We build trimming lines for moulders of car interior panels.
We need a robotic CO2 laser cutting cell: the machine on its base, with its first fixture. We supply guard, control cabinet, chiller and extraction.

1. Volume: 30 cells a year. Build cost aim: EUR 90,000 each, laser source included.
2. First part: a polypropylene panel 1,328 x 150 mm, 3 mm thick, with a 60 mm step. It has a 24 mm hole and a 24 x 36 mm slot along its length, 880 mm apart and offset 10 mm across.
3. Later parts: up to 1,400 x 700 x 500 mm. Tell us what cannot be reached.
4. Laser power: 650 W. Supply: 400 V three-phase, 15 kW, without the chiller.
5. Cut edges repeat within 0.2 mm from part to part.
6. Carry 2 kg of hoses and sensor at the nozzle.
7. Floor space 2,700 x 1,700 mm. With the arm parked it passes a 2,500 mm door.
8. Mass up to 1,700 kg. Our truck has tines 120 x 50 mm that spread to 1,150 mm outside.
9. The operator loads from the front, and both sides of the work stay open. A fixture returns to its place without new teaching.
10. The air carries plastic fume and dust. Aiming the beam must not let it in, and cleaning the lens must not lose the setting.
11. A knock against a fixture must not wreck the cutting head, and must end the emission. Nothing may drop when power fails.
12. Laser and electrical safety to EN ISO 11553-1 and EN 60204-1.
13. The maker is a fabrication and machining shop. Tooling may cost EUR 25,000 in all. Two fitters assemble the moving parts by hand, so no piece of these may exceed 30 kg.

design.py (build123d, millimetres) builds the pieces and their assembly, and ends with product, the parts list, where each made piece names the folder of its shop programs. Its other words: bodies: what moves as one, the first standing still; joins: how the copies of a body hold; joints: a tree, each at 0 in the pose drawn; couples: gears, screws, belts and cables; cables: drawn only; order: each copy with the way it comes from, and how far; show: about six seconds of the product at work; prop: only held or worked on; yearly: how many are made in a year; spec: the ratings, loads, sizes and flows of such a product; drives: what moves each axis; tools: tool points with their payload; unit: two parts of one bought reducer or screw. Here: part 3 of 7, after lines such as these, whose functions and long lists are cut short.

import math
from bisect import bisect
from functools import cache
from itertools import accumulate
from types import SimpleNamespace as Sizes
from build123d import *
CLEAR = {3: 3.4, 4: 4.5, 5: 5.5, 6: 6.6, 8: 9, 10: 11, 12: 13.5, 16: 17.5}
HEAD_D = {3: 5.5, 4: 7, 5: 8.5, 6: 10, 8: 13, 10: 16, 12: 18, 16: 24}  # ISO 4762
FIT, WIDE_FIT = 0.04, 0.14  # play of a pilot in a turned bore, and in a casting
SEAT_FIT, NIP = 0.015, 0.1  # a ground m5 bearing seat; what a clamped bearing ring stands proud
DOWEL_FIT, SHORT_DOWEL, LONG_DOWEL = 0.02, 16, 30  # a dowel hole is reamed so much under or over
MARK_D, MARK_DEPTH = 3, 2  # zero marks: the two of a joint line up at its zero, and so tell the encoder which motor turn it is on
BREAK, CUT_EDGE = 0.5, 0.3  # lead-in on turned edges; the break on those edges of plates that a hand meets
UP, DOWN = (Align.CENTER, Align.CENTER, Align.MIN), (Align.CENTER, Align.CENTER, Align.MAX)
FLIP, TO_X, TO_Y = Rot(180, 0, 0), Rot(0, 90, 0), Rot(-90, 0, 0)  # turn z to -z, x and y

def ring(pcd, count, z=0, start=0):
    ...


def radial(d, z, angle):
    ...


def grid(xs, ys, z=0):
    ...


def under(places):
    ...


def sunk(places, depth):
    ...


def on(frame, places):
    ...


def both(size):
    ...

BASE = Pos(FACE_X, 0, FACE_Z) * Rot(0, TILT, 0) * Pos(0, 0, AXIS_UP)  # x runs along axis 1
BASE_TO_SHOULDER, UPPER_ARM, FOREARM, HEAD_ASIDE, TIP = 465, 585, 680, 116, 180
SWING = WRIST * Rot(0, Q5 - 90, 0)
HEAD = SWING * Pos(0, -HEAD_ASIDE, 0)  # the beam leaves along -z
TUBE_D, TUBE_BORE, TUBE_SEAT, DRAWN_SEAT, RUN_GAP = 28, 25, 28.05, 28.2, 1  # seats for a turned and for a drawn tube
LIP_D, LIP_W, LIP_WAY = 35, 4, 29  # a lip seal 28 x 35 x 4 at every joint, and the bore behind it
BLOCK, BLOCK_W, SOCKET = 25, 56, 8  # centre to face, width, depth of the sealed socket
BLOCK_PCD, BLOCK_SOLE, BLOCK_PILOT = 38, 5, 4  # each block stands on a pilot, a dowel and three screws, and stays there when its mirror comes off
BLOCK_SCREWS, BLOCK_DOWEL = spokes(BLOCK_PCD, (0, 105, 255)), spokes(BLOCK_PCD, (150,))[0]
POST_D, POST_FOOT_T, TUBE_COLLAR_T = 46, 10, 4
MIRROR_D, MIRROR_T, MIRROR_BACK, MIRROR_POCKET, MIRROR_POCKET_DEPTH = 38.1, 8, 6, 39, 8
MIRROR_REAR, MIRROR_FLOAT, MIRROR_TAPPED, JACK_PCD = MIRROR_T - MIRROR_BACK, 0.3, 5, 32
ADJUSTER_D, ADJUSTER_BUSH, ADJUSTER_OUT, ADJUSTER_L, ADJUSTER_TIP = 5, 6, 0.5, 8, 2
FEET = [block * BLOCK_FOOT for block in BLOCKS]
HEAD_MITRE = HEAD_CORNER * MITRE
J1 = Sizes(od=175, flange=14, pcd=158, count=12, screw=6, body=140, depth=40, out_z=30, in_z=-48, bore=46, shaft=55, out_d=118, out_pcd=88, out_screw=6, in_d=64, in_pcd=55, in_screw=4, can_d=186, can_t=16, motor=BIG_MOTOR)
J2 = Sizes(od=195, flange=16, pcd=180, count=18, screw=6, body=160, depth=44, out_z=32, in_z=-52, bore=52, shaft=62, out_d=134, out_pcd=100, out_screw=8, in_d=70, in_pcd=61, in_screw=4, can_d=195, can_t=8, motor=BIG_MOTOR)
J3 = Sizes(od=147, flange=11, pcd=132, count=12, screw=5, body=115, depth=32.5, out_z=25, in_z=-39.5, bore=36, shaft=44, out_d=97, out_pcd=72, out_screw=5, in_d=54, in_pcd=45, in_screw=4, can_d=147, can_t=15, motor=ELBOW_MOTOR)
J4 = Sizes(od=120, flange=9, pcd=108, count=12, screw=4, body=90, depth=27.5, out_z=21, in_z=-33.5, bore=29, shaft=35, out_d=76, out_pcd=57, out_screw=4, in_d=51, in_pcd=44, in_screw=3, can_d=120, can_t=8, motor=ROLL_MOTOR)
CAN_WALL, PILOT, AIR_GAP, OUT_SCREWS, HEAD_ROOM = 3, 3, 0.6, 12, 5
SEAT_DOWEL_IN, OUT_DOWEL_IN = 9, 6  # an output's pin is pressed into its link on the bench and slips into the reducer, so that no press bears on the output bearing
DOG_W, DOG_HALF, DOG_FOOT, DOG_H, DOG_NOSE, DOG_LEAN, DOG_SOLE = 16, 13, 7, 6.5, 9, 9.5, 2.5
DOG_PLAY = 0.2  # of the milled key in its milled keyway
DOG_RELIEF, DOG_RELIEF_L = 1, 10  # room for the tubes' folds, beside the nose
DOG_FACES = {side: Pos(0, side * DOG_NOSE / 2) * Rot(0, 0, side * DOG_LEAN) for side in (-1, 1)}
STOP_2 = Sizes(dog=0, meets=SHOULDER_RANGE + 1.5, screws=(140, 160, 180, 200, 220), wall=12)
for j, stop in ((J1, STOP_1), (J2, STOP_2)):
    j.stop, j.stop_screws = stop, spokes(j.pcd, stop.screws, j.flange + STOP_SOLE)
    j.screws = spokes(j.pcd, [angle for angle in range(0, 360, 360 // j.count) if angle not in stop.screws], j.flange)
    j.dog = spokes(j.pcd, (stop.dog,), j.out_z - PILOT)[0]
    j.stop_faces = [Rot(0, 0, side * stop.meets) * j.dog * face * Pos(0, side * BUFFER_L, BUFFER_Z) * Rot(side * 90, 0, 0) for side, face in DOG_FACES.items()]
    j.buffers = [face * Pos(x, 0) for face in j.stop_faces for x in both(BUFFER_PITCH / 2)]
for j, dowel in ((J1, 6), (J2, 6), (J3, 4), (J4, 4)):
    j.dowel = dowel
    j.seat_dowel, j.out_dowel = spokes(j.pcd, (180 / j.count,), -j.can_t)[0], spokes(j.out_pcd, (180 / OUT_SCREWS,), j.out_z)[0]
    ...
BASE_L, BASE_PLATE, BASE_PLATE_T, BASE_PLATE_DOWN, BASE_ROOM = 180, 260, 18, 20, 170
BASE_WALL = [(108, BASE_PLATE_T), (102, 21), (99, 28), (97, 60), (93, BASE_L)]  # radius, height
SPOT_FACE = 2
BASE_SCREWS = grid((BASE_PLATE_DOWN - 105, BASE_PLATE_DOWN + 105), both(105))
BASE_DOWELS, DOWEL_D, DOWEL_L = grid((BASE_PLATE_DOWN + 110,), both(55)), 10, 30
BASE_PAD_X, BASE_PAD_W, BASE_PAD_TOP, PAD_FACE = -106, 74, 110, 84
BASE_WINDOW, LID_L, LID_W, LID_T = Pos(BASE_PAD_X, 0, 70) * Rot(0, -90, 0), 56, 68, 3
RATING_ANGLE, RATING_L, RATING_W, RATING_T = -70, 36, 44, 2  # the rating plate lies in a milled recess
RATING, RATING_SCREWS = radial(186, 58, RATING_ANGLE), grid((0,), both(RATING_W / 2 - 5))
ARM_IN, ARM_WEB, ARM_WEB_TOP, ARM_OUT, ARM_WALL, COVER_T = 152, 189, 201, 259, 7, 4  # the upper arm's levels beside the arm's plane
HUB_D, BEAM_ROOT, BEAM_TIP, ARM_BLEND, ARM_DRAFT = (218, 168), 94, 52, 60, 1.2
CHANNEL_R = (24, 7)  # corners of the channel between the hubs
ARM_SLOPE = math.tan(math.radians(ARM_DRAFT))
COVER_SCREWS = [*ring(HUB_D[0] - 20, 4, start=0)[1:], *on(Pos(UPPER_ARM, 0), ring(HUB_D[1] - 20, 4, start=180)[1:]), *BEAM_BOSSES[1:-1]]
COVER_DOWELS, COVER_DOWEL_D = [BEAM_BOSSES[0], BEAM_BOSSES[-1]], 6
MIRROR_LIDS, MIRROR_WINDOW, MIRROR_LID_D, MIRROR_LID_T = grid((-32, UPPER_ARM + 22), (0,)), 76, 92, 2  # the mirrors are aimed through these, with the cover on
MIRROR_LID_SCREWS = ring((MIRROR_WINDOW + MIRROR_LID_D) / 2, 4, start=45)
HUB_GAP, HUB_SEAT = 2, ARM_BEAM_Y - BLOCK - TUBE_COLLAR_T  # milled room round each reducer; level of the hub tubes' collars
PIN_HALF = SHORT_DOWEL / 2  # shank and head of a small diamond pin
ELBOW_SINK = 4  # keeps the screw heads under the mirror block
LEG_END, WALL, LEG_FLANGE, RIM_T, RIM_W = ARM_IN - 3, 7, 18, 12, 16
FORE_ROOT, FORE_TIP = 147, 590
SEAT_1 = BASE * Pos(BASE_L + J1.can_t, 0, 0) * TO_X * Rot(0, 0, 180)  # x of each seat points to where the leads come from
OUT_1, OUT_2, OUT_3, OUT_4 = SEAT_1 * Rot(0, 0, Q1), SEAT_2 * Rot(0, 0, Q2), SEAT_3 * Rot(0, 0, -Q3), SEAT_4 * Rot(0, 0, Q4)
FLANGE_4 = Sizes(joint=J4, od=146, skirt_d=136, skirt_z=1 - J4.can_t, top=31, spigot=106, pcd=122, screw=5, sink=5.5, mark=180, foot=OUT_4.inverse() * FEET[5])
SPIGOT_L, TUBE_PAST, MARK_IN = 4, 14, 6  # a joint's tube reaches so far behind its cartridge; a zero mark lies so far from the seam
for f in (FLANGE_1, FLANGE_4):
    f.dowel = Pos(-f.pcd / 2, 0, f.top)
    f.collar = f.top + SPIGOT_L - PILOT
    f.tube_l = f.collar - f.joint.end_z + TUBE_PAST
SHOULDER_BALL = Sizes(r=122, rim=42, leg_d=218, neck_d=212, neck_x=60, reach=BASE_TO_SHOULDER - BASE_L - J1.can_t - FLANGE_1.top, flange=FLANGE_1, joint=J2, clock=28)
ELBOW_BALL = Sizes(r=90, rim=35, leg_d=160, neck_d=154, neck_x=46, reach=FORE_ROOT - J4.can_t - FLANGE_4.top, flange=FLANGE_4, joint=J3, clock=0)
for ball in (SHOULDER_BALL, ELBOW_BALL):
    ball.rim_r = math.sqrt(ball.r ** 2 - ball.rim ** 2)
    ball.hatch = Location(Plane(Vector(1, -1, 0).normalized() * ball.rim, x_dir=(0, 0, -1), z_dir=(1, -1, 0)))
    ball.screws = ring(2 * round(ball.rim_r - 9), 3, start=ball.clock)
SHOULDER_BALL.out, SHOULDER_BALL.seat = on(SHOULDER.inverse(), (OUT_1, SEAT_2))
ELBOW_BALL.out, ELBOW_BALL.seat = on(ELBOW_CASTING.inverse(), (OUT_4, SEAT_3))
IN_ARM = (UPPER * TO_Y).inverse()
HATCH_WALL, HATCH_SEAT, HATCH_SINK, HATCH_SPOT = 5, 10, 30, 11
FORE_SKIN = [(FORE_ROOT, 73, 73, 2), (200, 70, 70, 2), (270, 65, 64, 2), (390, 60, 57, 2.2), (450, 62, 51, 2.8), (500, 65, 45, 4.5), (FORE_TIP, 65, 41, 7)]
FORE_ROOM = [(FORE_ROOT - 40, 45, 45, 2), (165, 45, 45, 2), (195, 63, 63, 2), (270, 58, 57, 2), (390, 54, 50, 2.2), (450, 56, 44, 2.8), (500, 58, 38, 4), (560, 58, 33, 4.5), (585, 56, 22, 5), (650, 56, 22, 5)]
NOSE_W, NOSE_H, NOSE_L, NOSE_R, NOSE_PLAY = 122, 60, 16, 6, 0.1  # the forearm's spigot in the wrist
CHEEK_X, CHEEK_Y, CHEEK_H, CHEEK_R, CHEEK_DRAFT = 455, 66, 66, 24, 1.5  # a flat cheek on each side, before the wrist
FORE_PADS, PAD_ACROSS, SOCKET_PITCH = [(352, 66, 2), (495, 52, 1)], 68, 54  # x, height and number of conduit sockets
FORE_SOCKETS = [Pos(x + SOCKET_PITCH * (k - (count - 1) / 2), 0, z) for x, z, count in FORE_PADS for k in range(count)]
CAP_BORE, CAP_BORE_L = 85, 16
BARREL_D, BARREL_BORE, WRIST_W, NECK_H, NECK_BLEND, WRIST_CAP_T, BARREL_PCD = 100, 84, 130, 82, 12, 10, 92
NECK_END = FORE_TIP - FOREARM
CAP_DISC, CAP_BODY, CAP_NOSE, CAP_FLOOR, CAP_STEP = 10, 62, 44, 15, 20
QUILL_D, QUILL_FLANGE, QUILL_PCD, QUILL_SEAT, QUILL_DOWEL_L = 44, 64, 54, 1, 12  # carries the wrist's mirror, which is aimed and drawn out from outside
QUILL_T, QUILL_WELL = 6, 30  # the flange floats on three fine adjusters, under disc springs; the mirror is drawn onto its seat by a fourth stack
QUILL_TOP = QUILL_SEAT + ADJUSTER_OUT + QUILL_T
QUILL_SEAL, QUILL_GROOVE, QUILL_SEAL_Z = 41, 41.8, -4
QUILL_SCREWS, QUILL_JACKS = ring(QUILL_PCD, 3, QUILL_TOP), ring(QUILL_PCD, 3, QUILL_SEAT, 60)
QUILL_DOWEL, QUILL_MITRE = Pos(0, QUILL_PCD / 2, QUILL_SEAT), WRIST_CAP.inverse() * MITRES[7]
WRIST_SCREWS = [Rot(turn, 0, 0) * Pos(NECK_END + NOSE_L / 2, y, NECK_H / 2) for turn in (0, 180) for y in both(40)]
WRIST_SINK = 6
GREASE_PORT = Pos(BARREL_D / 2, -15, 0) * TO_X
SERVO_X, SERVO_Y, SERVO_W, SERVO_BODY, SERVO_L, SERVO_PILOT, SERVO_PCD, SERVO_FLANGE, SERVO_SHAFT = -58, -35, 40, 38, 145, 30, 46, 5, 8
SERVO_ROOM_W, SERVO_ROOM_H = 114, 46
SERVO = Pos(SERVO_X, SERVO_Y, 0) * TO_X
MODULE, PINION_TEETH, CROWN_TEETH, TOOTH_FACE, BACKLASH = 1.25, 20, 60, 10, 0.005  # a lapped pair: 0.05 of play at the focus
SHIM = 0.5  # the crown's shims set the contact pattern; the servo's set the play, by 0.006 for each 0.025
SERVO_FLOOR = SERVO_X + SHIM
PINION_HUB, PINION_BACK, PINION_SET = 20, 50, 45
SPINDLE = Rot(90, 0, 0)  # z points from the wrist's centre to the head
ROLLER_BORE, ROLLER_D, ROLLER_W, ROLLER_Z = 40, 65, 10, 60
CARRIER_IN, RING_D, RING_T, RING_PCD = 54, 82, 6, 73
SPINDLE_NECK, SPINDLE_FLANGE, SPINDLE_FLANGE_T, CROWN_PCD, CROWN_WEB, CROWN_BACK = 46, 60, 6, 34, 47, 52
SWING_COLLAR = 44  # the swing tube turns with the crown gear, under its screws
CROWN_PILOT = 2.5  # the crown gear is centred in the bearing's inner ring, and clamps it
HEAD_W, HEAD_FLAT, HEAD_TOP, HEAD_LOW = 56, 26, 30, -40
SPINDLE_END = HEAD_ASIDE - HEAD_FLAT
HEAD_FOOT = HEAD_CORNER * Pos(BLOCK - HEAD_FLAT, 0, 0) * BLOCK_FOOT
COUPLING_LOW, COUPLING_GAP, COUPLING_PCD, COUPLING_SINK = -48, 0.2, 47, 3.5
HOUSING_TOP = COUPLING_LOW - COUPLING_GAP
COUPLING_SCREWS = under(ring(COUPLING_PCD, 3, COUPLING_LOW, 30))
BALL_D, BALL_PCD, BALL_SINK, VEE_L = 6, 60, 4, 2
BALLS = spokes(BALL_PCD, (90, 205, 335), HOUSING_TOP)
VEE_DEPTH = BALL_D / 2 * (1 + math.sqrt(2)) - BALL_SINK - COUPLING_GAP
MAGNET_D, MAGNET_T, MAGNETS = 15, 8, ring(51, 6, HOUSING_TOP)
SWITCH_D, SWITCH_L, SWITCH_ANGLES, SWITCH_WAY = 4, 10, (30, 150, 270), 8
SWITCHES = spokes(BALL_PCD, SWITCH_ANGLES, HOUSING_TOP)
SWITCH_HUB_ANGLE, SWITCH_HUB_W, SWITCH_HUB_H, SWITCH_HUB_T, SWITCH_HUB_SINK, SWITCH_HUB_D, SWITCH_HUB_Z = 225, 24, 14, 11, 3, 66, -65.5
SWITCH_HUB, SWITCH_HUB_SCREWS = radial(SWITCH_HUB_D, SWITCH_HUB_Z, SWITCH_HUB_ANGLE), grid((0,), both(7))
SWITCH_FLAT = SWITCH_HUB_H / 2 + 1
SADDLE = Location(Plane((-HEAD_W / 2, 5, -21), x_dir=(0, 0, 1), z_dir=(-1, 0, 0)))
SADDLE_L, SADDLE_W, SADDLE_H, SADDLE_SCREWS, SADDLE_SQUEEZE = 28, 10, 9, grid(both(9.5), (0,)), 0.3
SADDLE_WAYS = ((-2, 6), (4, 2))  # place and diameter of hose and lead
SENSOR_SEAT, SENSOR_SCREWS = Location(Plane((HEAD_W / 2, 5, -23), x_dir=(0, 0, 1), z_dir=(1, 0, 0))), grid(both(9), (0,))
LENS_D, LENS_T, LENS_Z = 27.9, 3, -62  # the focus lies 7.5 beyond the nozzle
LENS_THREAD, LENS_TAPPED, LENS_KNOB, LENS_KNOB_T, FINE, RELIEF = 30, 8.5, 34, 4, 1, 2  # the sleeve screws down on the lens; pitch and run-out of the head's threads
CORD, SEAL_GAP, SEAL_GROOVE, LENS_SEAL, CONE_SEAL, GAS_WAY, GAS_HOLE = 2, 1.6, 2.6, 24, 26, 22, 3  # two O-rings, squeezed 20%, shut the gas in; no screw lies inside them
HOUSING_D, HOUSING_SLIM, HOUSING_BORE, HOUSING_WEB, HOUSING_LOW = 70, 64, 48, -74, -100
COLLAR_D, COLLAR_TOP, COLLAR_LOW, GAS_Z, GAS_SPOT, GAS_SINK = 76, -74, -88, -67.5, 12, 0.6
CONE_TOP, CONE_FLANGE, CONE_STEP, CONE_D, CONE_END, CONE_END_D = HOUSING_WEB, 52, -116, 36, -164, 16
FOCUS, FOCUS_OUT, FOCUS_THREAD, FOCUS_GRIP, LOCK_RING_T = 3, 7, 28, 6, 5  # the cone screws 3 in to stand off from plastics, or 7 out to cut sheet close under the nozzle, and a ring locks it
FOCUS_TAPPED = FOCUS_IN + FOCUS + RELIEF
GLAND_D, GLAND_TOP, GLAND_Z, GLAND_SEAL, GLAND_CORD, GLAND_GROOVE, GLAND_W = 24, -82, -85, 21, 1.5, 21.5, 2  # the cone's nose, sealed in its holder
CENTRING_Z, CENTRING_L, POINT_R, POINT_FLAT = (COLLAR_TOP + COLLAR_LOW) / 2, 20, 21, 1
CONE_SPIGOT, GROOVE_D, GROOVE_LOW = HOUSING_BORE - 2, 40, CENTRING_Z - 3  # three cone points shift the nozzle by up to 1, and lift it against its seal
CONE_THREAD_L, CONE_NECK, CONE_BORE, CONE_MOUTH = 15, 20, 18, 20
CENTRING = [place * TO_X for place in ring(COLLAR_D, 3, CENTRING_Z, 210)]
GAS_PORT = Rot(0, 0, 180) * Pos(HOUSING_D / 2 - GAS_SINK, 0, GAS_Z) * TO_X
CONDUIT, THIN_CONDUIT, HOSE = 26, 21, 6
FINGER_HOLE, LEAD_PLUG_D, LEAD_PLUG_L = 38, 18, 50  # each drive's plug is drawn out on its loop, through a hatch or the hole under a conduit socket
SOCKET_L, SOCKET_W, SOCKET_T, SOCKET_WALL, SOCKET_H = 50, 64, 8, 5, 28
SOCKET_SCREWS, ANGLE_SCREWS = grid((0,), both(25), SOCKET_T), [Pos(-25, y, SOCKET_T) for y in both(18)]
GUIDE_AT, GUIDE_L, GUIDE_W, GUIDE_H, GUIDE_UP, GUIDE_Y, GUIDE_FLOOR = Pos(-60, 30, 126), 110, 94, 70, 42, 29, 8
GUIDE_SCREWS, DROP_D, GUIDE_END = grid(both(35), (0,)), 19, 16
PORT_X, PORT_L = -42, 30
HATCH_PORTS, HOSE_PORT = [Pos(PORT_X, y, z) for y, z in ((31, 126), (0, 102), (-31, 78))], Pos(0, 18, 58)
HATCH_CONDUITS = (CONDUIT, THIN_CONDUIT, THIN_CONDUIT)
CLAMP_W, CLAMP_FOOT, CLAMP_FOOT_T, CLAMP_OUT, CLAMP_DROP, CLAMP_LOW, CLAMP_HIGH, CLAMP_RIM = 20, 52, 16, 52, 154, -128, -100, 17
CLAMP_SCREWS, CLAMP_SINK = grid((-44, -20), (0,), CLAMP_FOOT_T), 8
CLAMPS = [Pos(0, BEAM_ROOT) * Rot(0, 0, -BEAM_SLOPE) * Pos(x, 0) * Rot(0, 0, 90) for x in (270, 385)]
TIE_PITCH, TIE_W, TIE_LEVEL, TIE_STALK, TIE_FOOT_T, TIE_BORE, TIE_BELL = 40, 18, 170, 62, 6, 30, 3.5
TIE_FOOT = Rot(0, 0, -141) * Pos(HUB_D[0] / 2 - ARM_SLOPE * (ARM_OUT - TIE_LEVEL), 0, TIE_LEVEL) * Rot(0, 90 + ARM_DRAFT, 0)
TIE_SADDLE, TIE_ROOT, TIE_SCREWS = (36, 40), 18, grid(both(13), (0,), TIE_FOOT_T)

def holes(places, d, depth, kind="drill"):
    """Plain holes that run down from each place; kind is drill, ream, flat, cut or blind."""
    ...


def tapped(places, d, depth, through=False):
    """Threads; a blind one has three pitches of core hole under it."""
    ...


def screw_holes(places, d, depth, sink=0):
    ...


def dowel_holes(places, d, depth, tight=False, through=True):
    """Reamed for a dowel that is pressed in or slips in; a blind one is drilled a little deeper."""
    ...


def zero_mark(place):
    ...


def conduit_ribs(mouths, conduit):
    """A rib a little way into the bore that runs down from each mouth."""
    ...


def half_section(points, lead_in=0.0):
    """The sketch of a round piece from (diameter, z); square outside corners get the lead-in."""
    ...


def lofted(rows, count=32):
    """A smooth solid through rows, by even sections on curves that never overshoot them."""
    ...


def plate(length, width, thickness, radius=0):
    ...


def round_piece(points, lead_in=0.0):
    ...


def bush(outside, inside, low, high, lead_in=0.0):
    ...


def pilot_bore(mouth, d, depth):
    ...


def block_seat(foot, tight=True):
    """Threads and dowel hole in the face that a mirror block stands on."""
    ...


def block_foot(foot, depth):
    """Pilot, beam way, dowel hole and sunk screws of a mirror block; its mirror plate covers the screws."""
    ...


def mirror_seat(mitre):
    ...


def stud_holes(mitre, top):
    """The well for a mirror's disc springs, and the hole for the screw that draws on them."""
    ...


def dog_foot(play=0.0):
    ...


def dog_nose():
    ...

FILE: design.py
def make_stop_dog():
    with BuildPart() as dog:
        extrude(dog_foot(DOG_PLAY), DOG_FOOT, dir=(0, 0, 1))
        extrude(Face(dog_nose()) & dog_foot(DOG_PLAY), DOG_H, dir=(0, 0, -1))
        chamfer(dog.faces().sort_by(Axis.Z)[-1].edges(), BREAK)
        with Locations(*[face * Pos(0, side * DOG_RELIEF_L / 2) for side, face in DOG_FACES.items()]):
            Box(2 * DOG_W, DOG_RELIEF_L, DOG_RELIEF, align=UP, mode=Mode.SUBTRACT)
        tapped(under(grid((0,), both(DOG_HALF))), 5, DOG_FOOT, through=True)
    return dog.part


def dog_screws(dog):
    return on(dog, grid((0,), both(DOG_HALF), DOG_FOOT + DOG_SOLE))


def dog_seat(dog, wall):
    """The keyway for a stop dog in a wall so thick, and its two screws from behind."""
    extrude(dog * dog_foot(), DOG_FOOT, dir=way(dog), mode=Mode.SUBTRACT)
    sink = wall - DOG_FOOT - DOG_SOLE
    screw_holes(sunk(dog_screws(dog), -sink), 5, wall - DOG_FOOT, sink)


def flange_screws(f):
    return under(ring(f.pcd, 8, f.joint.out_z - PILOT, 22.5))


def make_output_flange(f):
    j, top = f.joint, f.top + SPIGOT_L
    with BuildPart() as flange:
        revolve(half_section([(f.skirt_d, f.skirt_z), (f.od, f.skirt_z), (f.od, f.top), (f.spigot - WIDE_FIT, f.top), (f.spigot - WIDE_FIT, top), (POST_D, top), (POST_D, f.collar - TUBE_COLLAR_T),
                              (TUBE_SEAT, f.collar - TUBE_COLLAR_T), (TUBE_SEAT, j.out_z + 2), (j.shaft + 4, j.out_z + 2), (j.shaft + 4, j.out_z), (j.out_d + FIT, j.out_z),
                              (j.out_d + FIT, j.out_z - PILOT), (f.skirt_d, j.out_z - PILOT)], BREAK), Axis.Z)
        screw_holes(ring(j.out_pcd, OUT_SCREWS, top), j.out_screw, top - j.out_z)
        screw_holes(flange_screws(f), f.screw, f.top - j.out_z + PILOT, sink=f.sink)
        dowel_holes([j.out_dowel * Pos(0, 0, top - j.out_z)], j.dowel, top - j.out_z, tight=True)
        dowel_holes([f.dowel], j.dowel, SHORT_DOWEL / 2, tight=True, through=False)
        if j is J1:
            dog_seat(j.dog, j.stop.wall)
        zero_mark(radial(f.od, f.skirt_z + MARK_IN, f.mark))
    return flange.part


# ================================================================ links
def cartridge_seat(seat, j, depth):
    face = seat * Pos(0, 0, -j.can_t)
    pilot_bore(face, j.pilot, depth)
    tapped(on(face, ring(j.pcd, j.count)), j.screw, 2 * j.screw + 1.5)
    dowel_holes([seat * j.seat_dowel], j.dowel, SEAT_DOWEL_IN, tight=True, through=False)


def socket_seat(place, depth):
    holes([place], FINGER_HOLE, depth)
    tapped(on(place, sunk(SOCKET_SCREWS, SOCKET_T)), 4, 9.5)


def base_skin(stock=0):
    with BuildPart() as skin:
        with BuildSketch(Plane.XY.offset(-stock)):
            with Locations((BASE_PLATE_DOWN, 0)):
                RectangleRounded(BASE_PLATE + stock / 15, BASE_PLATE + stock / 15, 8)
        extrude(amount=BASE_PLATE_T + stock, taper=1.9)
        revolve(half_section([(0, BASE_PLATE_T), *[(2 * r, z) for r, z in BASE_WALL], (2 * BASE_WALL[-1][0] - stock / 15, BASE_L + stock), (0, BASE_L + stock)]), Axis.Z)
        with BuildSketch(Plane.XY.offset(BASE_PLATE_T)):
            with Locations((BASE_PAD_X - 3, 0)):
                RectangleRounded(40, BASE_PAD_W + 6, 6, align=(Align.MIN, Align.CENTER))
        extrude(amount=BASE_PAD_TOP - BASE_PLATE_T, taper=1.2)
    return skin.part


def base_room(past=0):
    neck = J1.pilot - 6
    return round_piece([(0, -past), (neck - past / 5, -past), (neck, 0), (neck, BASE_PLATE_T - 4), (BASE_ROOM + 8, BASE_PLATE_T + 10), (BASE_ROOM, BASE_L - 36), (neck, BASE_L - 22), (neck, BASE_L), (neck - past / 5, BASE_L + past), (0, BASE_L + past)])


def make_arm_base():
    with BuildPart() as base:
        add(base_skin())
        add(base_room(), mode=Mode.SUBTRACT)
        cartridge_seat((BASE * TO_X).inverse() * SEAT_1, J1, 40)
        with Locations(BASE_WINDOW):
            Box(PAD_FACE, 2 * BASE_PAD_W, 10, align=UP, mode=Mode.SUBTRACT)
        socket_seat(BASE_WINDOW, 28)
        with Locations(RATING):
            add(plate(RATING_L + 1, RATING_W + 1, 10, 5.5), mode=Mode.SUBTRACT)
        tapped(on(RATING, RATING_SCREWS), 3, 9, through=True)
        screw_holes(under(BASE_SCREWS), 12, BASE_PLATE_T)
        holes(sunk(BASE_SCREWS, -BASE_PLATE_T), HEAD_D[12] + 4, SPOT_FACE, "flat")
        dowel_holes(under(BASE_DOWELS), DOWEL_D, BASE_PLATE_T)
    return base.part


def make_base_lid():
    with BuildPart() as lid:
        add(plate(LID_L, LID_W, LID_T, 5))
        with Locations(*SOCKET_SCREWS):
            Hole(CLEAR[4] / 2)
    return lid.part


def make_rating_plate():
    with BuildPart() as label:
        add(plate(RATING_L, RATING_W, RATING_T, 5))
        with Locations(*RATING_SCREWS):
            Hole(CLEAR[3] / 2)
    return label.part


def knuckle_skin(k, past=0):
    """A ball with a neck toward -x, for an output flange, and a leg toward +y, for a cartridge."""
    with BuildPart() as skin:
        with Locations(Rot(0, 90, 0)):
            Sphere(k.r)
        with Locations(Rot(0, -90, 0) * Rot(0, 0, 180)):
            add(round_piece([(0, 0), (k.neck_d - 30, 0), (k.neck_d, k.neck_x - 15), (k.flange.od, k.reach), (k.flange.od - past / 4, k.reach + past), (0, k.reach + past)]))
        with Locations(TO_Y):
            add(round_piece([(0, 0), (k.leg_d, 0), (k.leg_d, LEG_END + past), (0, LEG_END + past)]))
        with Locations(k.hatch * Pos(0, 0, past)):
            Box(3 * k.r, 3 * k.r, k.r, align=UP, mode=Mode.SUBTRACT)
    return skin.part


def knuckle_room(k, past=0):
    neck, leg, mouth = k.flange.spigot - 6, k.joint.pilot - 6, 2 * round(k.rim_r - RIM_W)
    with BuildPart() as room:
        with Locations(Rot(0, 90, 0)):
            Sphere(k.r - WALL)
        with Locations(Rot(0, -90, 0) * Rot(0, 0, 180)):
            add(round_piece([(0, 0), (k.neck_d - 44, 0), (k.neck_d - 2 * WALL, k.neck_x - 15), (k.flange.od - 2 * WALL + 2, k.reach - LEG_FLANGE - 12), (neck, k.reach - LEG_FLANGE), (neck, k.reach + past), (0, k.reach + 1.1 * past)]))
        with Locations(TO_Y):
            add(round_piece([(0, 0), (k.leg_d - 2 * WALL, 0), (k.leg_d - 2 * WALL, LEG_END - LEG_FLANGE - 12), (leg, LEG_END - LEG_FLANGE), (leg, LEG_END + past), (0, LEG_END + 1.1 * past)]))
        with Locations(k.hatch * Pos(0, 0, -RIM_T)):
            add(round_piece([(0, 0), (mouth - 2, 0), (3 * k.r, -k.r / 8), (3 * k.r, k.r), (0, k.r)]), mode=Mode.SUBTRACT)
            add(round_piece([(0, -1), (mouth, -1), (mouth, RIM_T + past), (0, RIM_T + 1.1 * past)]))
    return room.part


def guide_bosses(stock=0):
    with BuildPart() as bosses:
        with Locations(*on(GUIDE_AT * Pos(0, 0, stock), [*GUIDE_SCREWS, Pos(0, 0)])):
            Cone(16, 14, 40 + stock, align=DOWN)
    return bosses.part


def make_knuckle(k):
    neck_face = Pos(-k.reach, 0, 0) * Rot(0, -90, 0)
    with BuildPart() as knuckle:
        add(knuckle_skin(k))
        if k is SHOULDER_BALL:
            add(guide_bosses())
        add(knuckle_room(k), mode=Mode.SUBTRACT)
        cartridge_seat(k.seat, k.joint, LEG_FLANGE + 6)
        pilot_bore(neck_face, k.flange.spigot, SPIGOT_L + 2)
        dowel_holes([k.out * k.flange.dowel * FLIP], k.flange.joint.dowel, SHORT_DOWEL / 2 + 1, through=False)
        zero_mark(TO_Y * radial(k.leg_d, LEG_END - MARK_IN, 90))
        tapped(on(neck_face, ring(k.flange.pcd, 8, start=22.5)), k.flange.screw, 2 * k.flange.screw + 1)
        tapped(on(k.hatch, k.screws), 4, 8.5)
        if k is SHOULDER_BALL:
            tapped(on(GUIDE_AT, GUIDE_SCREWS), 5, 9.5)
            holes([GUIDE_AT], DROP_D, 40)
    return knuckle.part


def angle_ports(places, conduit):
    """Stubs that rise to each place and turn a conduit toward +x."""
    d = conduit + 2 * SOCKET_WALL
    barrel = round_piece([(0, -d / 2 - 2), (d - 8, -d / 2 - 2), (d, 2 - d / 2), (d, PORT_L - 1), (d - 2, PORT_L), (0, PORT_L)])
    for place in places:
        with Locations(place):
            Cylinder(d / 2 - 1.5, place.position.Z, align=DOWN)
            add(TO_X * barrel)


def port_bores(places, conduit):
    for place in places:
        holes([place], conduit, place.position.Z)
        holes([place * Pos(PORT_L, 0, 0) * TO_X], conduit + 1, PORT_L + conduit / 2 + 1)
        conduit_ribs([place * Pos(PORT_L, 0, 0) * TO_X], conduit)


def dome(k, inset=0, past=0):
    with BuildPart() as cap:
        with Locations((0, 0, -k.rim)):
            Sphere(k.r - inset)
        split(bisect_by=Plane.XY.offset(-past))
        if inset:
            with Locations(*sunk(k.screws, past)):
                Cone(9, 11, 2 * HATCH_SINK, align=UP, mode=Mode.SUBTRACT)  # bosses for the screws
    return cap.part


def make_hatch(k):
    with BuildPart() as hatch:
        add(dome(k))
        if k is ELBOW_BALL:
            for port, conduit in zip(HATCH_PORTS, HATCH_CONDUITS):
                angle_ports([port], conduit)
        add(dome(k, HATCH_WALL), mode=Mode.SUBTRACT)
        if k is ELBOW_BALL:
            for port, conduit in zip(HATCH_PORTS, HATCH_CONDUITS):
                port_bores([port], conduit)
            holes([HOSE_PORT], HOSE + 5, k.rim)  # gas hose and crash switch lead
        holes(under(k.screws), CLEAR[4], HATCH_SINK)
        holes(sunk(k.screws, -HATCH_SINK), HATCH_SPOT, HATCH_SINK - HATCH_SEAT, "flat")
    return hatch.part


def arm_outline(z, inset=0.0):
    with BuildSketch(Plane.XY.offset(z)) as outline:
        Circle(HUB_D[0] / 2 - inset)
        with Locations((UPPER_ARM, 0)):
            Circle(HUB_D[1] / 2 - inset)
        Polygon((0, inset - BEAM_ROOT), (UPPER_ARM, inset - BEAM_TIP), (UPPER_ARM, BEAM_TIP - inset), (0, BEAM_ROOT - inset), align=None)
        fillet([v for v in outline.vertices() if abs(v.Y) > 1], ARM_BLEND + inset)
    return outline.sketch.face()


def arm_channel(z, inset):
    with BuildSketch(Plane.XY.offset(z)) as channel:
        ends = (HUB_D[0] / 2 + inset - WALL, UPPER_ARM)
        halves = [BEAM_ROOT + (BEAM_TIP - BEAM_ROOT) * x / UPPER_ARM - inset for x in ends]
        Polygon((ends[0], -halves[0]), (ends[1], -halves[1]), (ends[1], halves[1]), (ends[0], halves[0]), align=None)
        with Locations((UPPER_ARM, 0)):
            Circle(HUB_D[1] / 2 + inset - WALL, mode=Mode.SUBTRACT)  # follows the elbow's hub, so that no heavy corners are cast
        fillet(channel.vertices().group_by(Axis.X)[-1], CHANNEL_R[1])
        fillet(channel.vertices().group_by(Axis.X)[0], CHANNEL_R[0] - inset)
    return channel.sketch.face()


def arm_skin(stock=0):
    with BuildPart() as skin:
        loft([arm_outline(ARM_IN, ARM_SLOPE * (ARM_OUT - ARM_IN) + 2), arm_outline(ARM_IN + 3, ARM_SLOPE * (ARM_OUT - ARM_IN - 3)), arm_outline(ARM_OUT + stock, -ARM_SLOPE * stock)], ruled=True)
        for x, j in ((0, J2), (UPPER_ARM, J3)):
            with Locations((x, 0, ARM_IN)):
                Cone(j.od / 2, j.od / 2 - 1.2, ARM_WEB - PILOT - ARM_IN - stock, align=UP, mode=Mode.SUBTRACT)
    return skin.part

def arm_room(stock=0, past=0):
    floor, slope = ARM_WEB_TOP - 3, 1.5 * ARM_SLOPE
    top, inner = ARM_OUT + stock, ARM_WALL + slope * (ARM_OUT - floor)
    with BuildPart() as room:
        loft([arm_outline(floor, inner), arm_outline(top, ARM_WALL - slope * stock), *([arm_outline(top + past, ARM_WALL + 2)] if past else [])], ruled=True)
        loft([arm_channel(ARM_IN + ARM_WALL, inner + 2), arm_channel(floor, inner + 0.5)], ruled=True)
        with Locations(*sunk(COVER_SCREWS + COVER_DOWELS, -ARM_IN - 4)):
            Cone(9, 7.5, top - ARM_IN - 4, align=UP, mode=Mode.SUBTRACT)  # bosses for the cover, nearly even so that they feed to their feet
        for x, j in ((0, J2), (UPPER_ARM, J3)):
            with Locations((x, 0, floor)):
                Cone(j.out_pcd / 2 + 12 + stock / 10, j.out_pcd / 2 + 11, ARM_WEB_TOP - floor + stock, align=UP, mode=Mode.SUBTRACT)
    return room.part


def make_upper_arm():
    web, mark = ARM_WEB_TOP - ARM_WEB, ARM_IN + MARK_IN + 2
    with BuildPart() as arm:
        add(arm_skin())
        add(arm_room(), mode=Mode.SUBTRACT)
        for x, j, out, foot, sink in ((0, J2, OUT_2, FEET[3], 0), (UPPER_ARM, J3, OUT_3, FEET[4], ELBOW_SINK)):
            with Locations((x, 0, ARM_WEB - PILOT)):
                Cylinder(j.od / 2 + HUB_GAP, ARM_WEB - ARM_IN, align=DOWN, mode=Mode.SUBTRACT)
                Cylinder(j.shaft / 2 + 2, PILOT + 2, align=UP, mode=Mode.SUBTRACT)
            pilot_bore(Pos(x, 0, ARM_WEB - PILOT) * FLIP, j.out_d + FIT, PILOT)
            with Locations((x, 0, HUB_SEAT)):
                Cylinder(POST_D / 2 + BREAK, web, align=UP, mode=Mode.SUBTRACT)
            pilot_bore(Pos(x, 0, HUB_SEAT), TUBE_SEAT, web)
            screw_holes(on(Pos(x, 0), ring(j.out_pcd, OUT_SCREWS, ARM_WEB_TOP)), j.out_screw, web, sink)
            dowel_holes([IN_ARM * out * j.out_dowel * FLIP], j.dowel, PIN_HALF, tight=True, through=False)
            seat = IN_ARM * foot * Pos(0, 0, -TUBE_COLLAR_T)
            tapped(on(seat, BLOCK_SCREWS), 4, HUB_SEAT - ARM_WEB - 2, through=True)
            dowel_holes([seat * BLOCK_DOWEL], 4, HUB_SEAT - ARM_WEB - 2, tight=True)
        dog_seat(IN_ARM * OUT_2 * J2.dog, STOP_2.wall)
        for x, d, angle in zip((0, UPPER_ARM), HUB_D, (90, 270)):
            zero_mark(Pos(x, 0) * radial(d - 2 * ARM_SLOPE * (ARM_OUT - mark - MARK_D), mark, angle))
        tapped(sunk(COVER_SCREWS, -ARM_OUT), 5, 13.5)
        dowel_holes(sunk(COVER_DOWELS, -ARM_OUT), COVER_DOWEL_D, SHORT_DOWEL - COVER_T, tight=True, through=False)
        tapped(on(TIE_FOOT, sunk(TIE_SCREWS, TIE_FOOT_T)), 4, 9, through=True)
    return arm.part


def make_arm_cover():
    with BuildPart() as cover:
        extrude(arm_outline(0, 0.5), COVER_T, dir=(0, 0, 1))
        with Locations(*COVER_SCREWS):
            Hole(CLEAR[5] / 2)
        with Locations(*MIRROR_LIDS):
            Hole(MIRROR_WINDOW / 2)
        dowel_holes(sunk(COVER_DOWELS, -COVER_T), COVER_DOWEL_D, COVER_T)
        tapped([lid * screw for lid in sunk(MIRROR_LIDS, -COVER_T) for screw in MIRROR_LID_SCREWS], 3, COVER_T, through=True)
        tapped([clamp * screw * Pos(0, 0, COVER_T - CLAMP_FOOT_T) for clamp in CLAMPS for screw in CLAMP_SCREWS], 4, COVER_T, through=True)
    return cover.part


def make_mirror_lid():
    with BuildPart() as lid:
        Cylinder(MIRROR_LID_D / 2, MIRROR_LID_T, align=UP)
        with Locations(*MIRROR_LID_SCREWS):
            Hole(CLEAR[3] / 2)
    return lid.part


def forearm_cheeks():
    edge = CHEEK_Y - CHEEK_H * math.tan(math.radians(CHEEK_DRAFT))
    with BuildPart() as cheeks:
        with BuildSketch(Plane.XZ) as side:
            with Locations((CHEEK_X, 0)):
                Rectangle(FORE_TIP - CHEEK_X, CHEEK_H, align=(Align.MIN, Align.CENTER))
            fillet(side.vertices().group_by(Axis.X)[0], CHEEK_R)
        extrude(amount=CHEEK_Y + 1, both=True)
        with BuildSketch(Plane.YZ):
            Polygon((CHEEK_Y, 0), (edge, CHEEK_H), (-edge, CHEEK_H), (-CHEEK_Y, 0), (-edge, -CHEEK_H), (edge, -CHEEK_H), align=None)
        extrude(amount=FOREARM, mode=Mode.INTERSECT)
    return cheeks.part


def forearm_skin(stock=0):
    with BuildPart() as skin:
        add(lofted(FORE_SKIN))
        add(forearm_cheeks())
        for x, z, count in FORE_PADS:
            with BuildSketch(Plane.XY.offset(z + stock)):
                with Locations((x, 0)):
                    RectangleRounded(count * SOCKET_PITCH + 2 - stock / 10, PAD_ACROSS - stock / 10, 8)
            extrude(amount=-(z + stock - 25), taper=-2.9)
    return skin.part


def make_forearm():
    with BuildPart() as forearm:
        add(forearm_skin())
        with BuildSketch(Plane.YZ.offset(FORE_TIP)):
            RectangleRounded(NOSE_W - NOSE_PLAY, NOSE_H - NOSE_PLAY, NOSE_R)
        extrude(amount=NOSE_L - 1)
        add(lofted(FORE_ROOM, 48), mode=Mode.SUBTRACT)
        cartridge_seat(Pos(FORE_ROOT - J4.can_t, 0, 0) * Rot(0, -90, 0), J4, 36)
        for place in FORE_SOCKETS:
            socket_seat(place, 24)
        zero_mark(Pos(FORE_ROOT + MARK_IN, 0, -FLANGE_4.od / 2) * FLIP)
        tapped(on(Pos(FOREARM, 0, 0), sunk(WRIST_SCREWS, (NECK_H - NOSE_H) / 2)), 5, 12, through=True)
    return forearm.part


# ================================================================ wrist and head
def wrist_outline():
    with BuildSketch(Plane.XZ) as outline:
        Circle(BARREL_D / 2)
        Rectangle(-NECK_END, NECK_H, align=(Align.MAX, Align.CENTER))
        fillet([v for v in outline.vertices() if NECK_END + 1 < v.X < -1], NECK_BLEND)
    return outline.sketch.face()


def make_wrist_housing():
    with BuildPart() as wrist:
        extrude(wrist_outline(), WRIST_W / 2, both=True)
        with Locations(TO_Y):
            Cylinder(BARREL_BORE / 2, WRIST_W, mode=Mode.SUBTRACT)
        for side, bore in ((SPINDLE, BARREL_BORE), (TO_Y, CAP_BORE)):
            with Locations(side * Pos(0, 0, WRIST_W / 2)):
                Cylinder(bore / 2, CAP_BORE_L, align=DOWN, mode=Mode.SUBTRACT)
                Cone(bore / 2, bore / 2 + BREAK, BREAK, align=DOWN, mode=Mode.SUBTRACT)
        for width, height, depth in ((NOSE_W, NOSE_H, NOSE_L), (SERVO_ROOM_W, SERVO_ROOM_H, SERVO_FLOOR - NECK_END)):
            with BuildSketch(Plane.YZ.offset(NECK_END)):
                RectangleRounded(width, height, NOSE_R - 0.5)
            extrude(amount=depth, mode=Mode.SUBTRACT)
        for y, d in ((0, DRAWN_SEAT), (SERVO_Y, SERVO_PILOT)):
            with Locations(Pos(SERVO_X, y, 0) * TO_X):
                Cylinder(d / 2, -SERVO_X / 2, align=UP, mode=Mode.SUBTRACT)
        tapped(on(SERVO, under(ring(SERVO_PCD, 4, SHIM, 45))), 3, 8)
        for side in (SPINDLE, TO_Y):
            tapped(on(side, ring(BARREL_PCD, 4, WRIST_W / 2)), 3, 8)
        tapped([GREASE_PORT], 6, (BARREL_D - BARREL_BORE) / 2 + 1, through=True)
        screw_holes(WRIST_SCREWS, 5, (NECK_H - NOSE_H) / 2, WRIST_SINK)
    return wrist.part


def make_wrist_cap():
    middle = -WRIST_W / 2
    with BuildPart() as cap:
        revolve(half_section([(QUILL_FLANGE + 2, WRIST_CAP_T), (BARREL_D - 2, WRIST_CAP_T), (BARREL_D, WRIST_CAP_T - 1), (BARREL_D, 0), (CAP_BORE - 0.1, 0), (CAP_BORE - 0.1, -CAP_DISC), (CAP_BODY, -CAP_DISC),
                              (CAP_BODY, middle - CAP_STEP), (CAP_NOSE, middle - CAP_STEP), (CAP_NOSE, middle - BLOCK), (LIP_D, middle - BLOCK), (LIP_D, middle - BLOCK + LIP_W), (LIP_WAY, middle - BLOCK + LIP_W),
                              (LIP_WAY, middle - CAP_FLOOR), (QUILL_D + 1, middle - CAP_FLOOR), (QUILL_D + 1, QUILL_SEAT), (QUILL_FLANGE + 2, QUILL_SEAT)], BREAK), Axis.Z)
        screw_holes(ring(BARREL_PCD, 4, WRIST_CAP_T), 3, WRIST_CAP_T)
        tapped(sunk(QUILL_SCREWS, QUILL_TOP - QUILL_SEAT), 3, 7)
        dowel_holes([QUILL_DOWEL], 4, QUILL_DOWEL_L - BLOCK_SOLE, tight=True, through=False)
        holes([radial(CAP_BODY, middle, 180)], DRAWN_SEAT, CAP_BODY / 2 - BLOCK, "flat")
        holes([radial(CAP_BODY, middle, 180)], TUBE_BORE, CAP_BODY / 2, "flat")
    return cap.part


def make_mirror_quill():
    low, flange = 1 - WRIST_W / 2 - CAP_FLOOR, QUILL_TOP - QUILL_T
    with BuildPart() as quill:
        revolve(half_section([(0, low), (QUILL_D, low), (QUILL_D, flange), (QUILL_FLANGE, flange), (QUILL_FLANGE, QUILL_TOP), (0, QUILL_TOP)], BREAK), Axis.Z)
        with BuildSketch(Plane.XY.offset(QUILL_SEAL_Z)):
            Circle(QUILL_FLANGE / 2)
            Circle(QUILL_GROOVE / 2, mode=Mode.SUBTRACT)
        extrude(amount=SEAL_GROOVE / 2, both=True, mode=Mode.SUBTRACT)
        with Locations(QUILL_MITRE):
            Box(2 * QUILL_D, 2 * QUILL_D, QUILL_D, align=DOWN, mode=Mode.SUBTRACT)
            Cylinder((MIRROR_D + 0.1) / 2, MIRROR_REAR, align=UP, mode=Mode.SUBTRACT)
        screw_holes(QUILL_SCREWS, 3, QUILL_T)
        dowel_holes(sunk(QUILL_JACKS, QUILL_SEAT - QUILL_TOP), ADJUSTER_D, QUILL_T)
        dowel_holes([QUILL_DOWEL * Pos(0, 0, QUILL_TOP - QUILL_SEAT)], 4, QUILL_T)
        stud_holes(QUILL_MITRE, QUILL_WELL)
    return quill.part


def make_bearing_carrier():
    face, top = WRIST_W / 2, ROLLER_Z + ROLLER_W - NIP
    with BuildPart() as carrier:
        revolve(half_section([(ROLLER_D - 7, CARRIER_IN), (BARREL_BORE - WIDE_FIT, CARRIER_IN), (BARREL_BORE - WIDE_FIT, face), (BARREL_D, face), (BARREL_D, top),
                              (ROLLER_D, top), (ROLLER_D, ROLLER_Z), (ROLLER_D - 7, ROLLER_Z)], BREAK), Axis.Z)
        screw_holes(ring(BARREL_PCD, 4, top), 3, top - face)
        tapped(ring(RING_PCD, 8, top, 22.5), 3, 8)
    return carrier.part


def make_bearing_retainer():
    with BuildPart() as retainer:
        revolve(half_section([(SPINDLE_NECK + 0.6, 1), (ROLLER_D - 7, 1), (ROLLER_D - 7, 0), (RING_D, 0), (RING_D, RING_T), (SPINDLE_NECK + 0.6, RING_T)], BREAK), Axis.Z)
        screw_holes(ring(RING_PCD, 8, RING_T, 22.5), 3, RING_T)
        zero_mark(radial(RING_D, RING_T / 2, 180))
    return retainer.part


def make_spindle():
    end, shoulder, flange = ROLLER_Z + CROWN_PILOT + 2 * NIP, ROLLER_Z + ROLLER_W, SPINDLE_END - SPINDLE_FLANGE_T
    with BuildPart() as spindle:
        revolve(half_section([(TUBE_BORE, end), (ROLLER_BORE + SEAT_FIT, end), (ROLLER_BORE + SEAT_FIT, shoulder), (SPINDLE_NECK, shoulder), (SPINDLE_NECK, flange), (SPINDLE_FLANGE, flange),
                              (SPINDLE_FLANGE, SPINDLE_END), (TUBE_D, SPINDLE_END), (TUBE_D, SPINDLE_END + BLOCK_PILOT - BREAK), (TUBE_BORE, SPINDLE_END + BLOCK_PILOT - BREAK)], BREAK), Axis.Z)
        block_seat((SWING * SPINDLE).inverse() * HEAD * HEAD_FOOT)
        tapped(under(ring(CROWN_PCD, 6, end)), 3, 7.5)
        zero_mark(radial(SPINDLE_FLANGE, SPINDLE_END - SPINDLE_FLANGE_T / 2, 90))
    return spindle.part


def bevel_point(teeth, mate, height, along=1.0):
    """Diameter and distance from the apex of a point so high above a bevel gear's pitch cone."""
    cone = math.atan2(teeth, mate)
    return (MODULE * teeth + 2 * height * math.cos(cone)) * along, (MODULE * mate / 2 - height * math.sin(cone)) * along


TOE = 1 - TOOTH_FACE / (MODULE * math.hypot(PINION_TEETH, CROWN_TEETH) / 2)


def bevel_teeth(teeth, mate, start):
    pitch_r = MODULE * teeth / 2 / math.cos(math.atan2(teeth, mate))
    base_r, flank = pitch_r * math.cos(math.radians(20)), []
    for height in (MODULE * k for k in (-1.4, -0.6, 0, 0.5, 1)):
        angle = math.acos(min(base_r / (pitch_r + height), 1))
        half = (math.pi * MODULE / 2 - BACKLASH) / 2 / pitch_r + math.tan(math.radians(20)) - math.radians(20) - math.tan(angle) + angle
        d, z = bevel_point(teeth, mate, height)
        flank.append(Vector(d / 2, half * (pitch_r + height), z))
    heel = [*flank, *(Vector(p.X, -p.Y, p.Z) for p in reversed(flank))]
    tooth = Solid.make_loft([Wire.make_polygon([p * along for p in heel]) for along in (0.995, TOE + 0.005)], ruled=True)
    return [Rot(0, 0, start + 360 * k / teeth) * tooth for k in range(teeth)]


def make_crown_gear():
    heel, toe = (bevel_point(CROWN_TEETH, PINION_TEETH, -1.25 * MODULE, along) for along in (1, TOE))
    web, back, hub = CROWN_WEB + SERVO_Y, CROWN_BACK + SERVO_Y, ROLLER_Z + SERVO_Y
    seat = SWING_COLLAR + TUBE_COLLAR_T + SERVO_Y
    with BuildPart() as gear:
        revolve(half_section([(TUBE_BORE, seat), (POST_D, seat), (POST_D, web), (toe[0] - 2, web), toe, heel, (heel[0], back), (SPINDLE_NECK, back), (SPINDLE_NECK, hub - SHIM),
                              (ROLLER_BORE, hub - SHIM), (ROLLER_BORE, hub + CROWN_PILOT), (TUBE_BORE, hub + CROWN_PILOT)]), Axis.Z)
        add(bevel_teeth(CROWN_TEETH, PINION_TEETH, 180 / CROWN_TEETH))
        screw_holes(under(ring(CROWN_PCD, 6, web)), 3, hub + CROWN_PILOT - web)
    return gear.part


def make_bevel_pinion():
    heel, toe = (bevel_point(PINION_TEETH, CROWN_TEETH, -1.25 * MODULE, along) for along in (1, TOE))
    with BuildPart() as pinion:
        revolve(half_section([(SERVO_SHAFT, toe[1]), toe, heel, (PINION_HUB, heel[1] + 1), (PINION_HUB, PINION_BACK), (SERVO_SHAFT, PINION_BACK)]), Axis.Z)
        add(bevel_teeth(PINION_TEETH, CROWN_TEETH, 0))
        holes([Pos(PINION_HUB / 2, 0, PINION_SET) * TO_X], 4, PINION_HUB / 2)
    return pinion.part


def make_servo_case():
    with BuildPart() as case:
        revolve(half_section([(0, -SERVO_L), (SERVO_BODY, -SERVO_L), (SERVO_BODY, 0), (SERVO_PILOT - FIT, 0), (SERVO_PILOT - FIT, 4), (SERVO_SHAFT + 0.1, 4), (SERVO_SHAFT + 0.1, -20), (0, -20)], BREAK), Axis.Z)
        with BuildSketch():
            RectangleRounded(SERVO_W, SERVO_W, 3)
            Circle(SERVO_BODY / 2 - 2, mode=Mode.SUBTRACT)
        extrude(amount=-SERVO_FLANGE)
        screw_holes(ring(SERVO_PCD, 4, start=45), 3, SERVO_FLANGE)
    return case.part


def make_servo_shaft():
    with BuildPart() as shaft:
        d, shoulder = SERVO_SHAFT - 0.02, -SERVO_X - PINION_BACK  # the pinion seats on the shoulder
        revolve(half_section([(0, -19.9), (d, -19.9), (d, shoulder - 3), (d + 4, shoulder - 3), (d + 4, shoulder), (d, shoulder), (d, 28), (0, 28)], BREAK), Axis.Z)
        with Locations((SERVO_SHAFT / 2, 0, shoulder + 1)):
            Box(1, SERVO_SHAFT, 30, align=UP, mode=Mode.SUBTRACT)  # flat for the set screw
    return shaft.part


def head_outline():
    with BuildSketch(Plane.XY.offset(HEAD_LOW)) as outline:
        Circle(HEAD_W / 2)
        split(bisect_by=Plane.XZ)
        Rectangle(HEAD_W, HEAD_FLAT, align=(Align.CENTER, Align.MIN))
        fillet(outline.vertices().group_by(Axis.Y)[-1], 4)
    return outline.sketch.face()


def make_head_block():
    with BuildPart() as block:  # unbolts from outside, under its mirror plate
        extrude(head_outline(), HEAD_TOP - HEAD_LOW, dir=(0, 0, 1))
        mirror_seat(HEAD_MITRE)
        block_foot(HEAD_FOOT, HEAD_FLAT)
        Cylinder(TUBE_BORE / 2, -HEAD_LOW, align=DOWN, mode=Mode.SUBTRACT)
        pilot_bore(Pos(0, 0, HEAD_LOW) * FLIP, TUBE_SEAT, PILOT)
        tapped(sunk(COUPLING_SCREWS, HEAD_LOW - COUPLING_LOW), 3, 9)
        tapped(on(SADDLE, SADDLE_SCREWS), 3, 8)
        tapped(on(SENSOR_SEAT, SENSOR_SCREWS), 4, 8)
    return block.part


def make_coupling_plate():
    tip, room = HEAD_LOW + PILOT - BREAK, HOUSING_TOP + LENS_KNOB_T + 1
    with BuildPart() as coupling:
        revolve(half_section([(TUBE_BORE, tip), (TUBE_D, tip), (TUBE_D, HEAD_LOW), (HEAD_W, HEAD_LOW), (HOUSING_D, HEAD_LOW - 4), (HOUSING_D, COUPLING_LOW),
                              (LENS_KNOB + 3, COUPLING_LOW), (LENS_KNOB + 3, room), (TUBE_BORE, room)], 0.3), Axis.Z)
        with BuildSketch(Plane.XY.offset(COUPLING_LOW)):
            with Locations(*sunk(BALLS, HOUSING_TOP)):
                SlotCenterToCenter(VEE_L, 2 * VEE_DEPTH)
        extrude(amount=VEE_DEPTH - FIT, taper=45, mode=Mode.SUBTRACT)
        screw_holes(COUPLING_SCREWS, 3, HEAD_LOW - COUPLING_LOW, COUPLING_SINK)
    return coupling.part


def make_lens_housing():
    ledge, thread_end, core = LENS_Z - SEAL_GAP, HOUSING_TOP - LENS_TAPPED, LENS_THREAD - FINE
    with BuildPart() as housing:
        revolve(half_section([(LENS_THREAD, HOUSING_TOP), (HOUSING_D, HOUSING_TOP), (HOUSING_D, COLLAR_TOP), (HOUSING_SLIM - 0.05, COLLAR_TOP), (HOUSING_SLIM - 0.05, HOUSING_LOW),
                              (HOUSING_BORE, HOUSING_LOW), (HOUSING_BORE, HOUSING_WEB), (GAS_WAY, HOUSING_WEB), (GAS_WAY, ledge), (TUBE_SEAT, ledge),
                              (TUBE_SEAT, thread_end - RELIEF), (core, thread_end - RELIEF), (core, thread_end), (LENS_THREAD, thread_end)], BREAK / 2), Axis.Z)
        holes(MAGNETS, MAGNET_D + 0.25, MAGNET_T, "flat")
        holes(BALLS, BALL_D + 0.05, BALL_SINK, "flat")
        holes(SWITCHES, SWITCH_D + 0.1, SWITCH_L + SWITCH_WAY / 2, "flat")
        holes([switch * Pos(5, 0, -SWITCH_L - SWITCH_WAY / 2) * TO_X for switch in SWITCHES], SWITCH_WAY, SWITCH_WAY, "flat")
        screw_holes(on(Pos(0, 0, 0.2), sunk(CENTRING, (COLLAR_D - HOUSING_SLIM) / 2)), 4, 9)  # the screws rest on the lower side
        holes([GAS_PORT * Pos(0, 0, GAS_SINK)], GAS_SPOT, GAS_SINK, "flat")
        tapped([GAS_PORT], 5, 6)
        holes([GAS_PORT], GAS_HOLE, (HOUSING_D - GAS_WAY) / 2)
        with Locations(SWITCH_HUB * Pos(-SWITCH_FLAT, 0)):
            Box(3 * SWITCH_FLAT, 2 * SWITCH_HUB_W, SWITCH_HUB_T, align=(Align.MIN, Align.CENTER, Align.MIN), mode=Mode.SUBTRACT)
        tapped(on(SWITCH_HUB, SWITCH_HUB_SCREWS), 3, 6)
    return housing.part


def make_switch_hub():
    with BuildPart() as hub:
        add(plate(SWITCH_HUB_H, SWITCH_HUB_W, SWITCH_HUB_T, 2))
        chamfer(hub.faces().sort_by(Axis.Z)[-1].edges(), 0.6)
        screw_holes(sunk(SWITCH_HUB_SCREWS, -SWITCH_HUB_T), 3, SWITCH_HUB_T, SWITCH_HUB_SINK)
        with Locations((0, 0, SWITCH_HUB_T)):
            Cylinder(3, 7, align=UP)  # keyed plug of its lead
    return hub.part


def make_hose_saddle():
    with BuildPart() as saddle:
        add(plate(SADDLE_L, SADDLE_W, SADDLE_H, 2))
        with BuildSketch(Plane.XZ):
            for x, d in SADDLE_WAYS:
                with Locations((x, 0)):
                    SlotOverall(2 * (d - SADDLE_SQUEEZE), d, rotation=90)
        extrude(amount=SADDLE_W, both=True, mode=Mode.SUBTRACT)
        screw_holes(sunk(SADDLE_SCREWS, -SADDLE_H), 3, SADDLE_H)
    return saddle.part


def make_lens():
    return bush(LENS_D, 0, 0, LENS_T)


def make_lens_sleeve():
    low, root, start = LENS_Z + LENS_T, LENS_THREAD - 1.5 * FINE, HOUSING_TOP - LENS_TAPPED + 1.5 * FINE
    return round_piece([(TUBE_BORE, low), (LENS_D, low), (LENS_D, start - 1), (LENS_THREAD, start), (LENS_THREAD, HOUSING_TOP - RELIEF), (root, HOUSING_TOP - RELIEF), (root, HOUSING_TOP),
                        (LENS_KNOB, HOUSING_TOP), (LENS_KNOB, HOUSING_TOP + LENS_KNOB_T), (TUBE_BORE, HOUSING_TOP + LENS_KNOB_T)])  # knurled


def make_ball():
    with BuildPart() as ball:
        Sphere(BALL_D / 2)
    return ball.part


def make_centring_collar():
    with BuildPart() as collar:
        revolve(half_section([(HOUSING_SLIM, COLLAR_TOP), (COLLAR_D, COLLAR_TOP), (COLLAR_D, COLLAR_LOW), (HOUSING_SLIM, COLLAR_LOW)], BREAK), Axis.Z)
        tapped(CENTRING, 4, 7, through=True)
    return collar.part


def groove_flank(d):
    """Where the 45 degree flank that the cone points bear on has this diameter."""
    return CENTRING_Z + POINT_FLAT / 2 + d / 2 - POINT_R


def make_cone_holder():
    flange, thread_end, core, gland = HOUSING_LOW - BREAK, CONE_STEP + FOCUS_TAPPED, FOCUS_THREAD - FINE, GLAND_TOP + FOCUS + 1
    with BuildPart() as holder:
        revolve(half_section([(CONE_MOUTH, CONE_TOP), (CONE_SPIGOT - 1, CONE_TOP), (CONE_SPIGOT, CONE_TOP - BREAK), (CONE_SPIGOT, groove_flank(CONE_SPIGOT)), (GROOVE_D, groove_flank(GROOVE_D)),
                              (GROOVE_D, GROOVE_LOW), (CONE_SPIGOT, GROOVE_LOW), (CONE_SPIGOT, flange), (CONE_FLANGE, flange), (CONE_FLANGE, CONE_STEP + 3), (CONE_FLANGE - 6, CONE_STEP),
                              (FOCUS_THREAD, CONE_STEP), (FOCUS_THREAD, thread_end), (core, thread_end), (core, thread_end + RELIEF), (GLAND_D, thread_end + 2 * RELIEF), (GLAND_D, gland), (CONE_MOUTH, gland)]), Axis.Z)
        with BuildSketch(Plane.XY.offset(CONE_TOP)):  # the O-ring lies in this groove, and comes and goes with the holder
            Circle(CONE_SEAL / 2 + CORD)
            Circle(CONE_SEAL / 2 + CORD - SEAL_GROOVE, mode=Mode.SUBTRACT)
        extrude(amount=-SEAL_GAP, mode=Mode.SUBTRACT)
    return holder.part


def make_lock_ring():
    return bush(CONE_D, FOCUS_THREAD, CONE_STEP - LOCK_RING_T, CONE_STEP)  # knurled
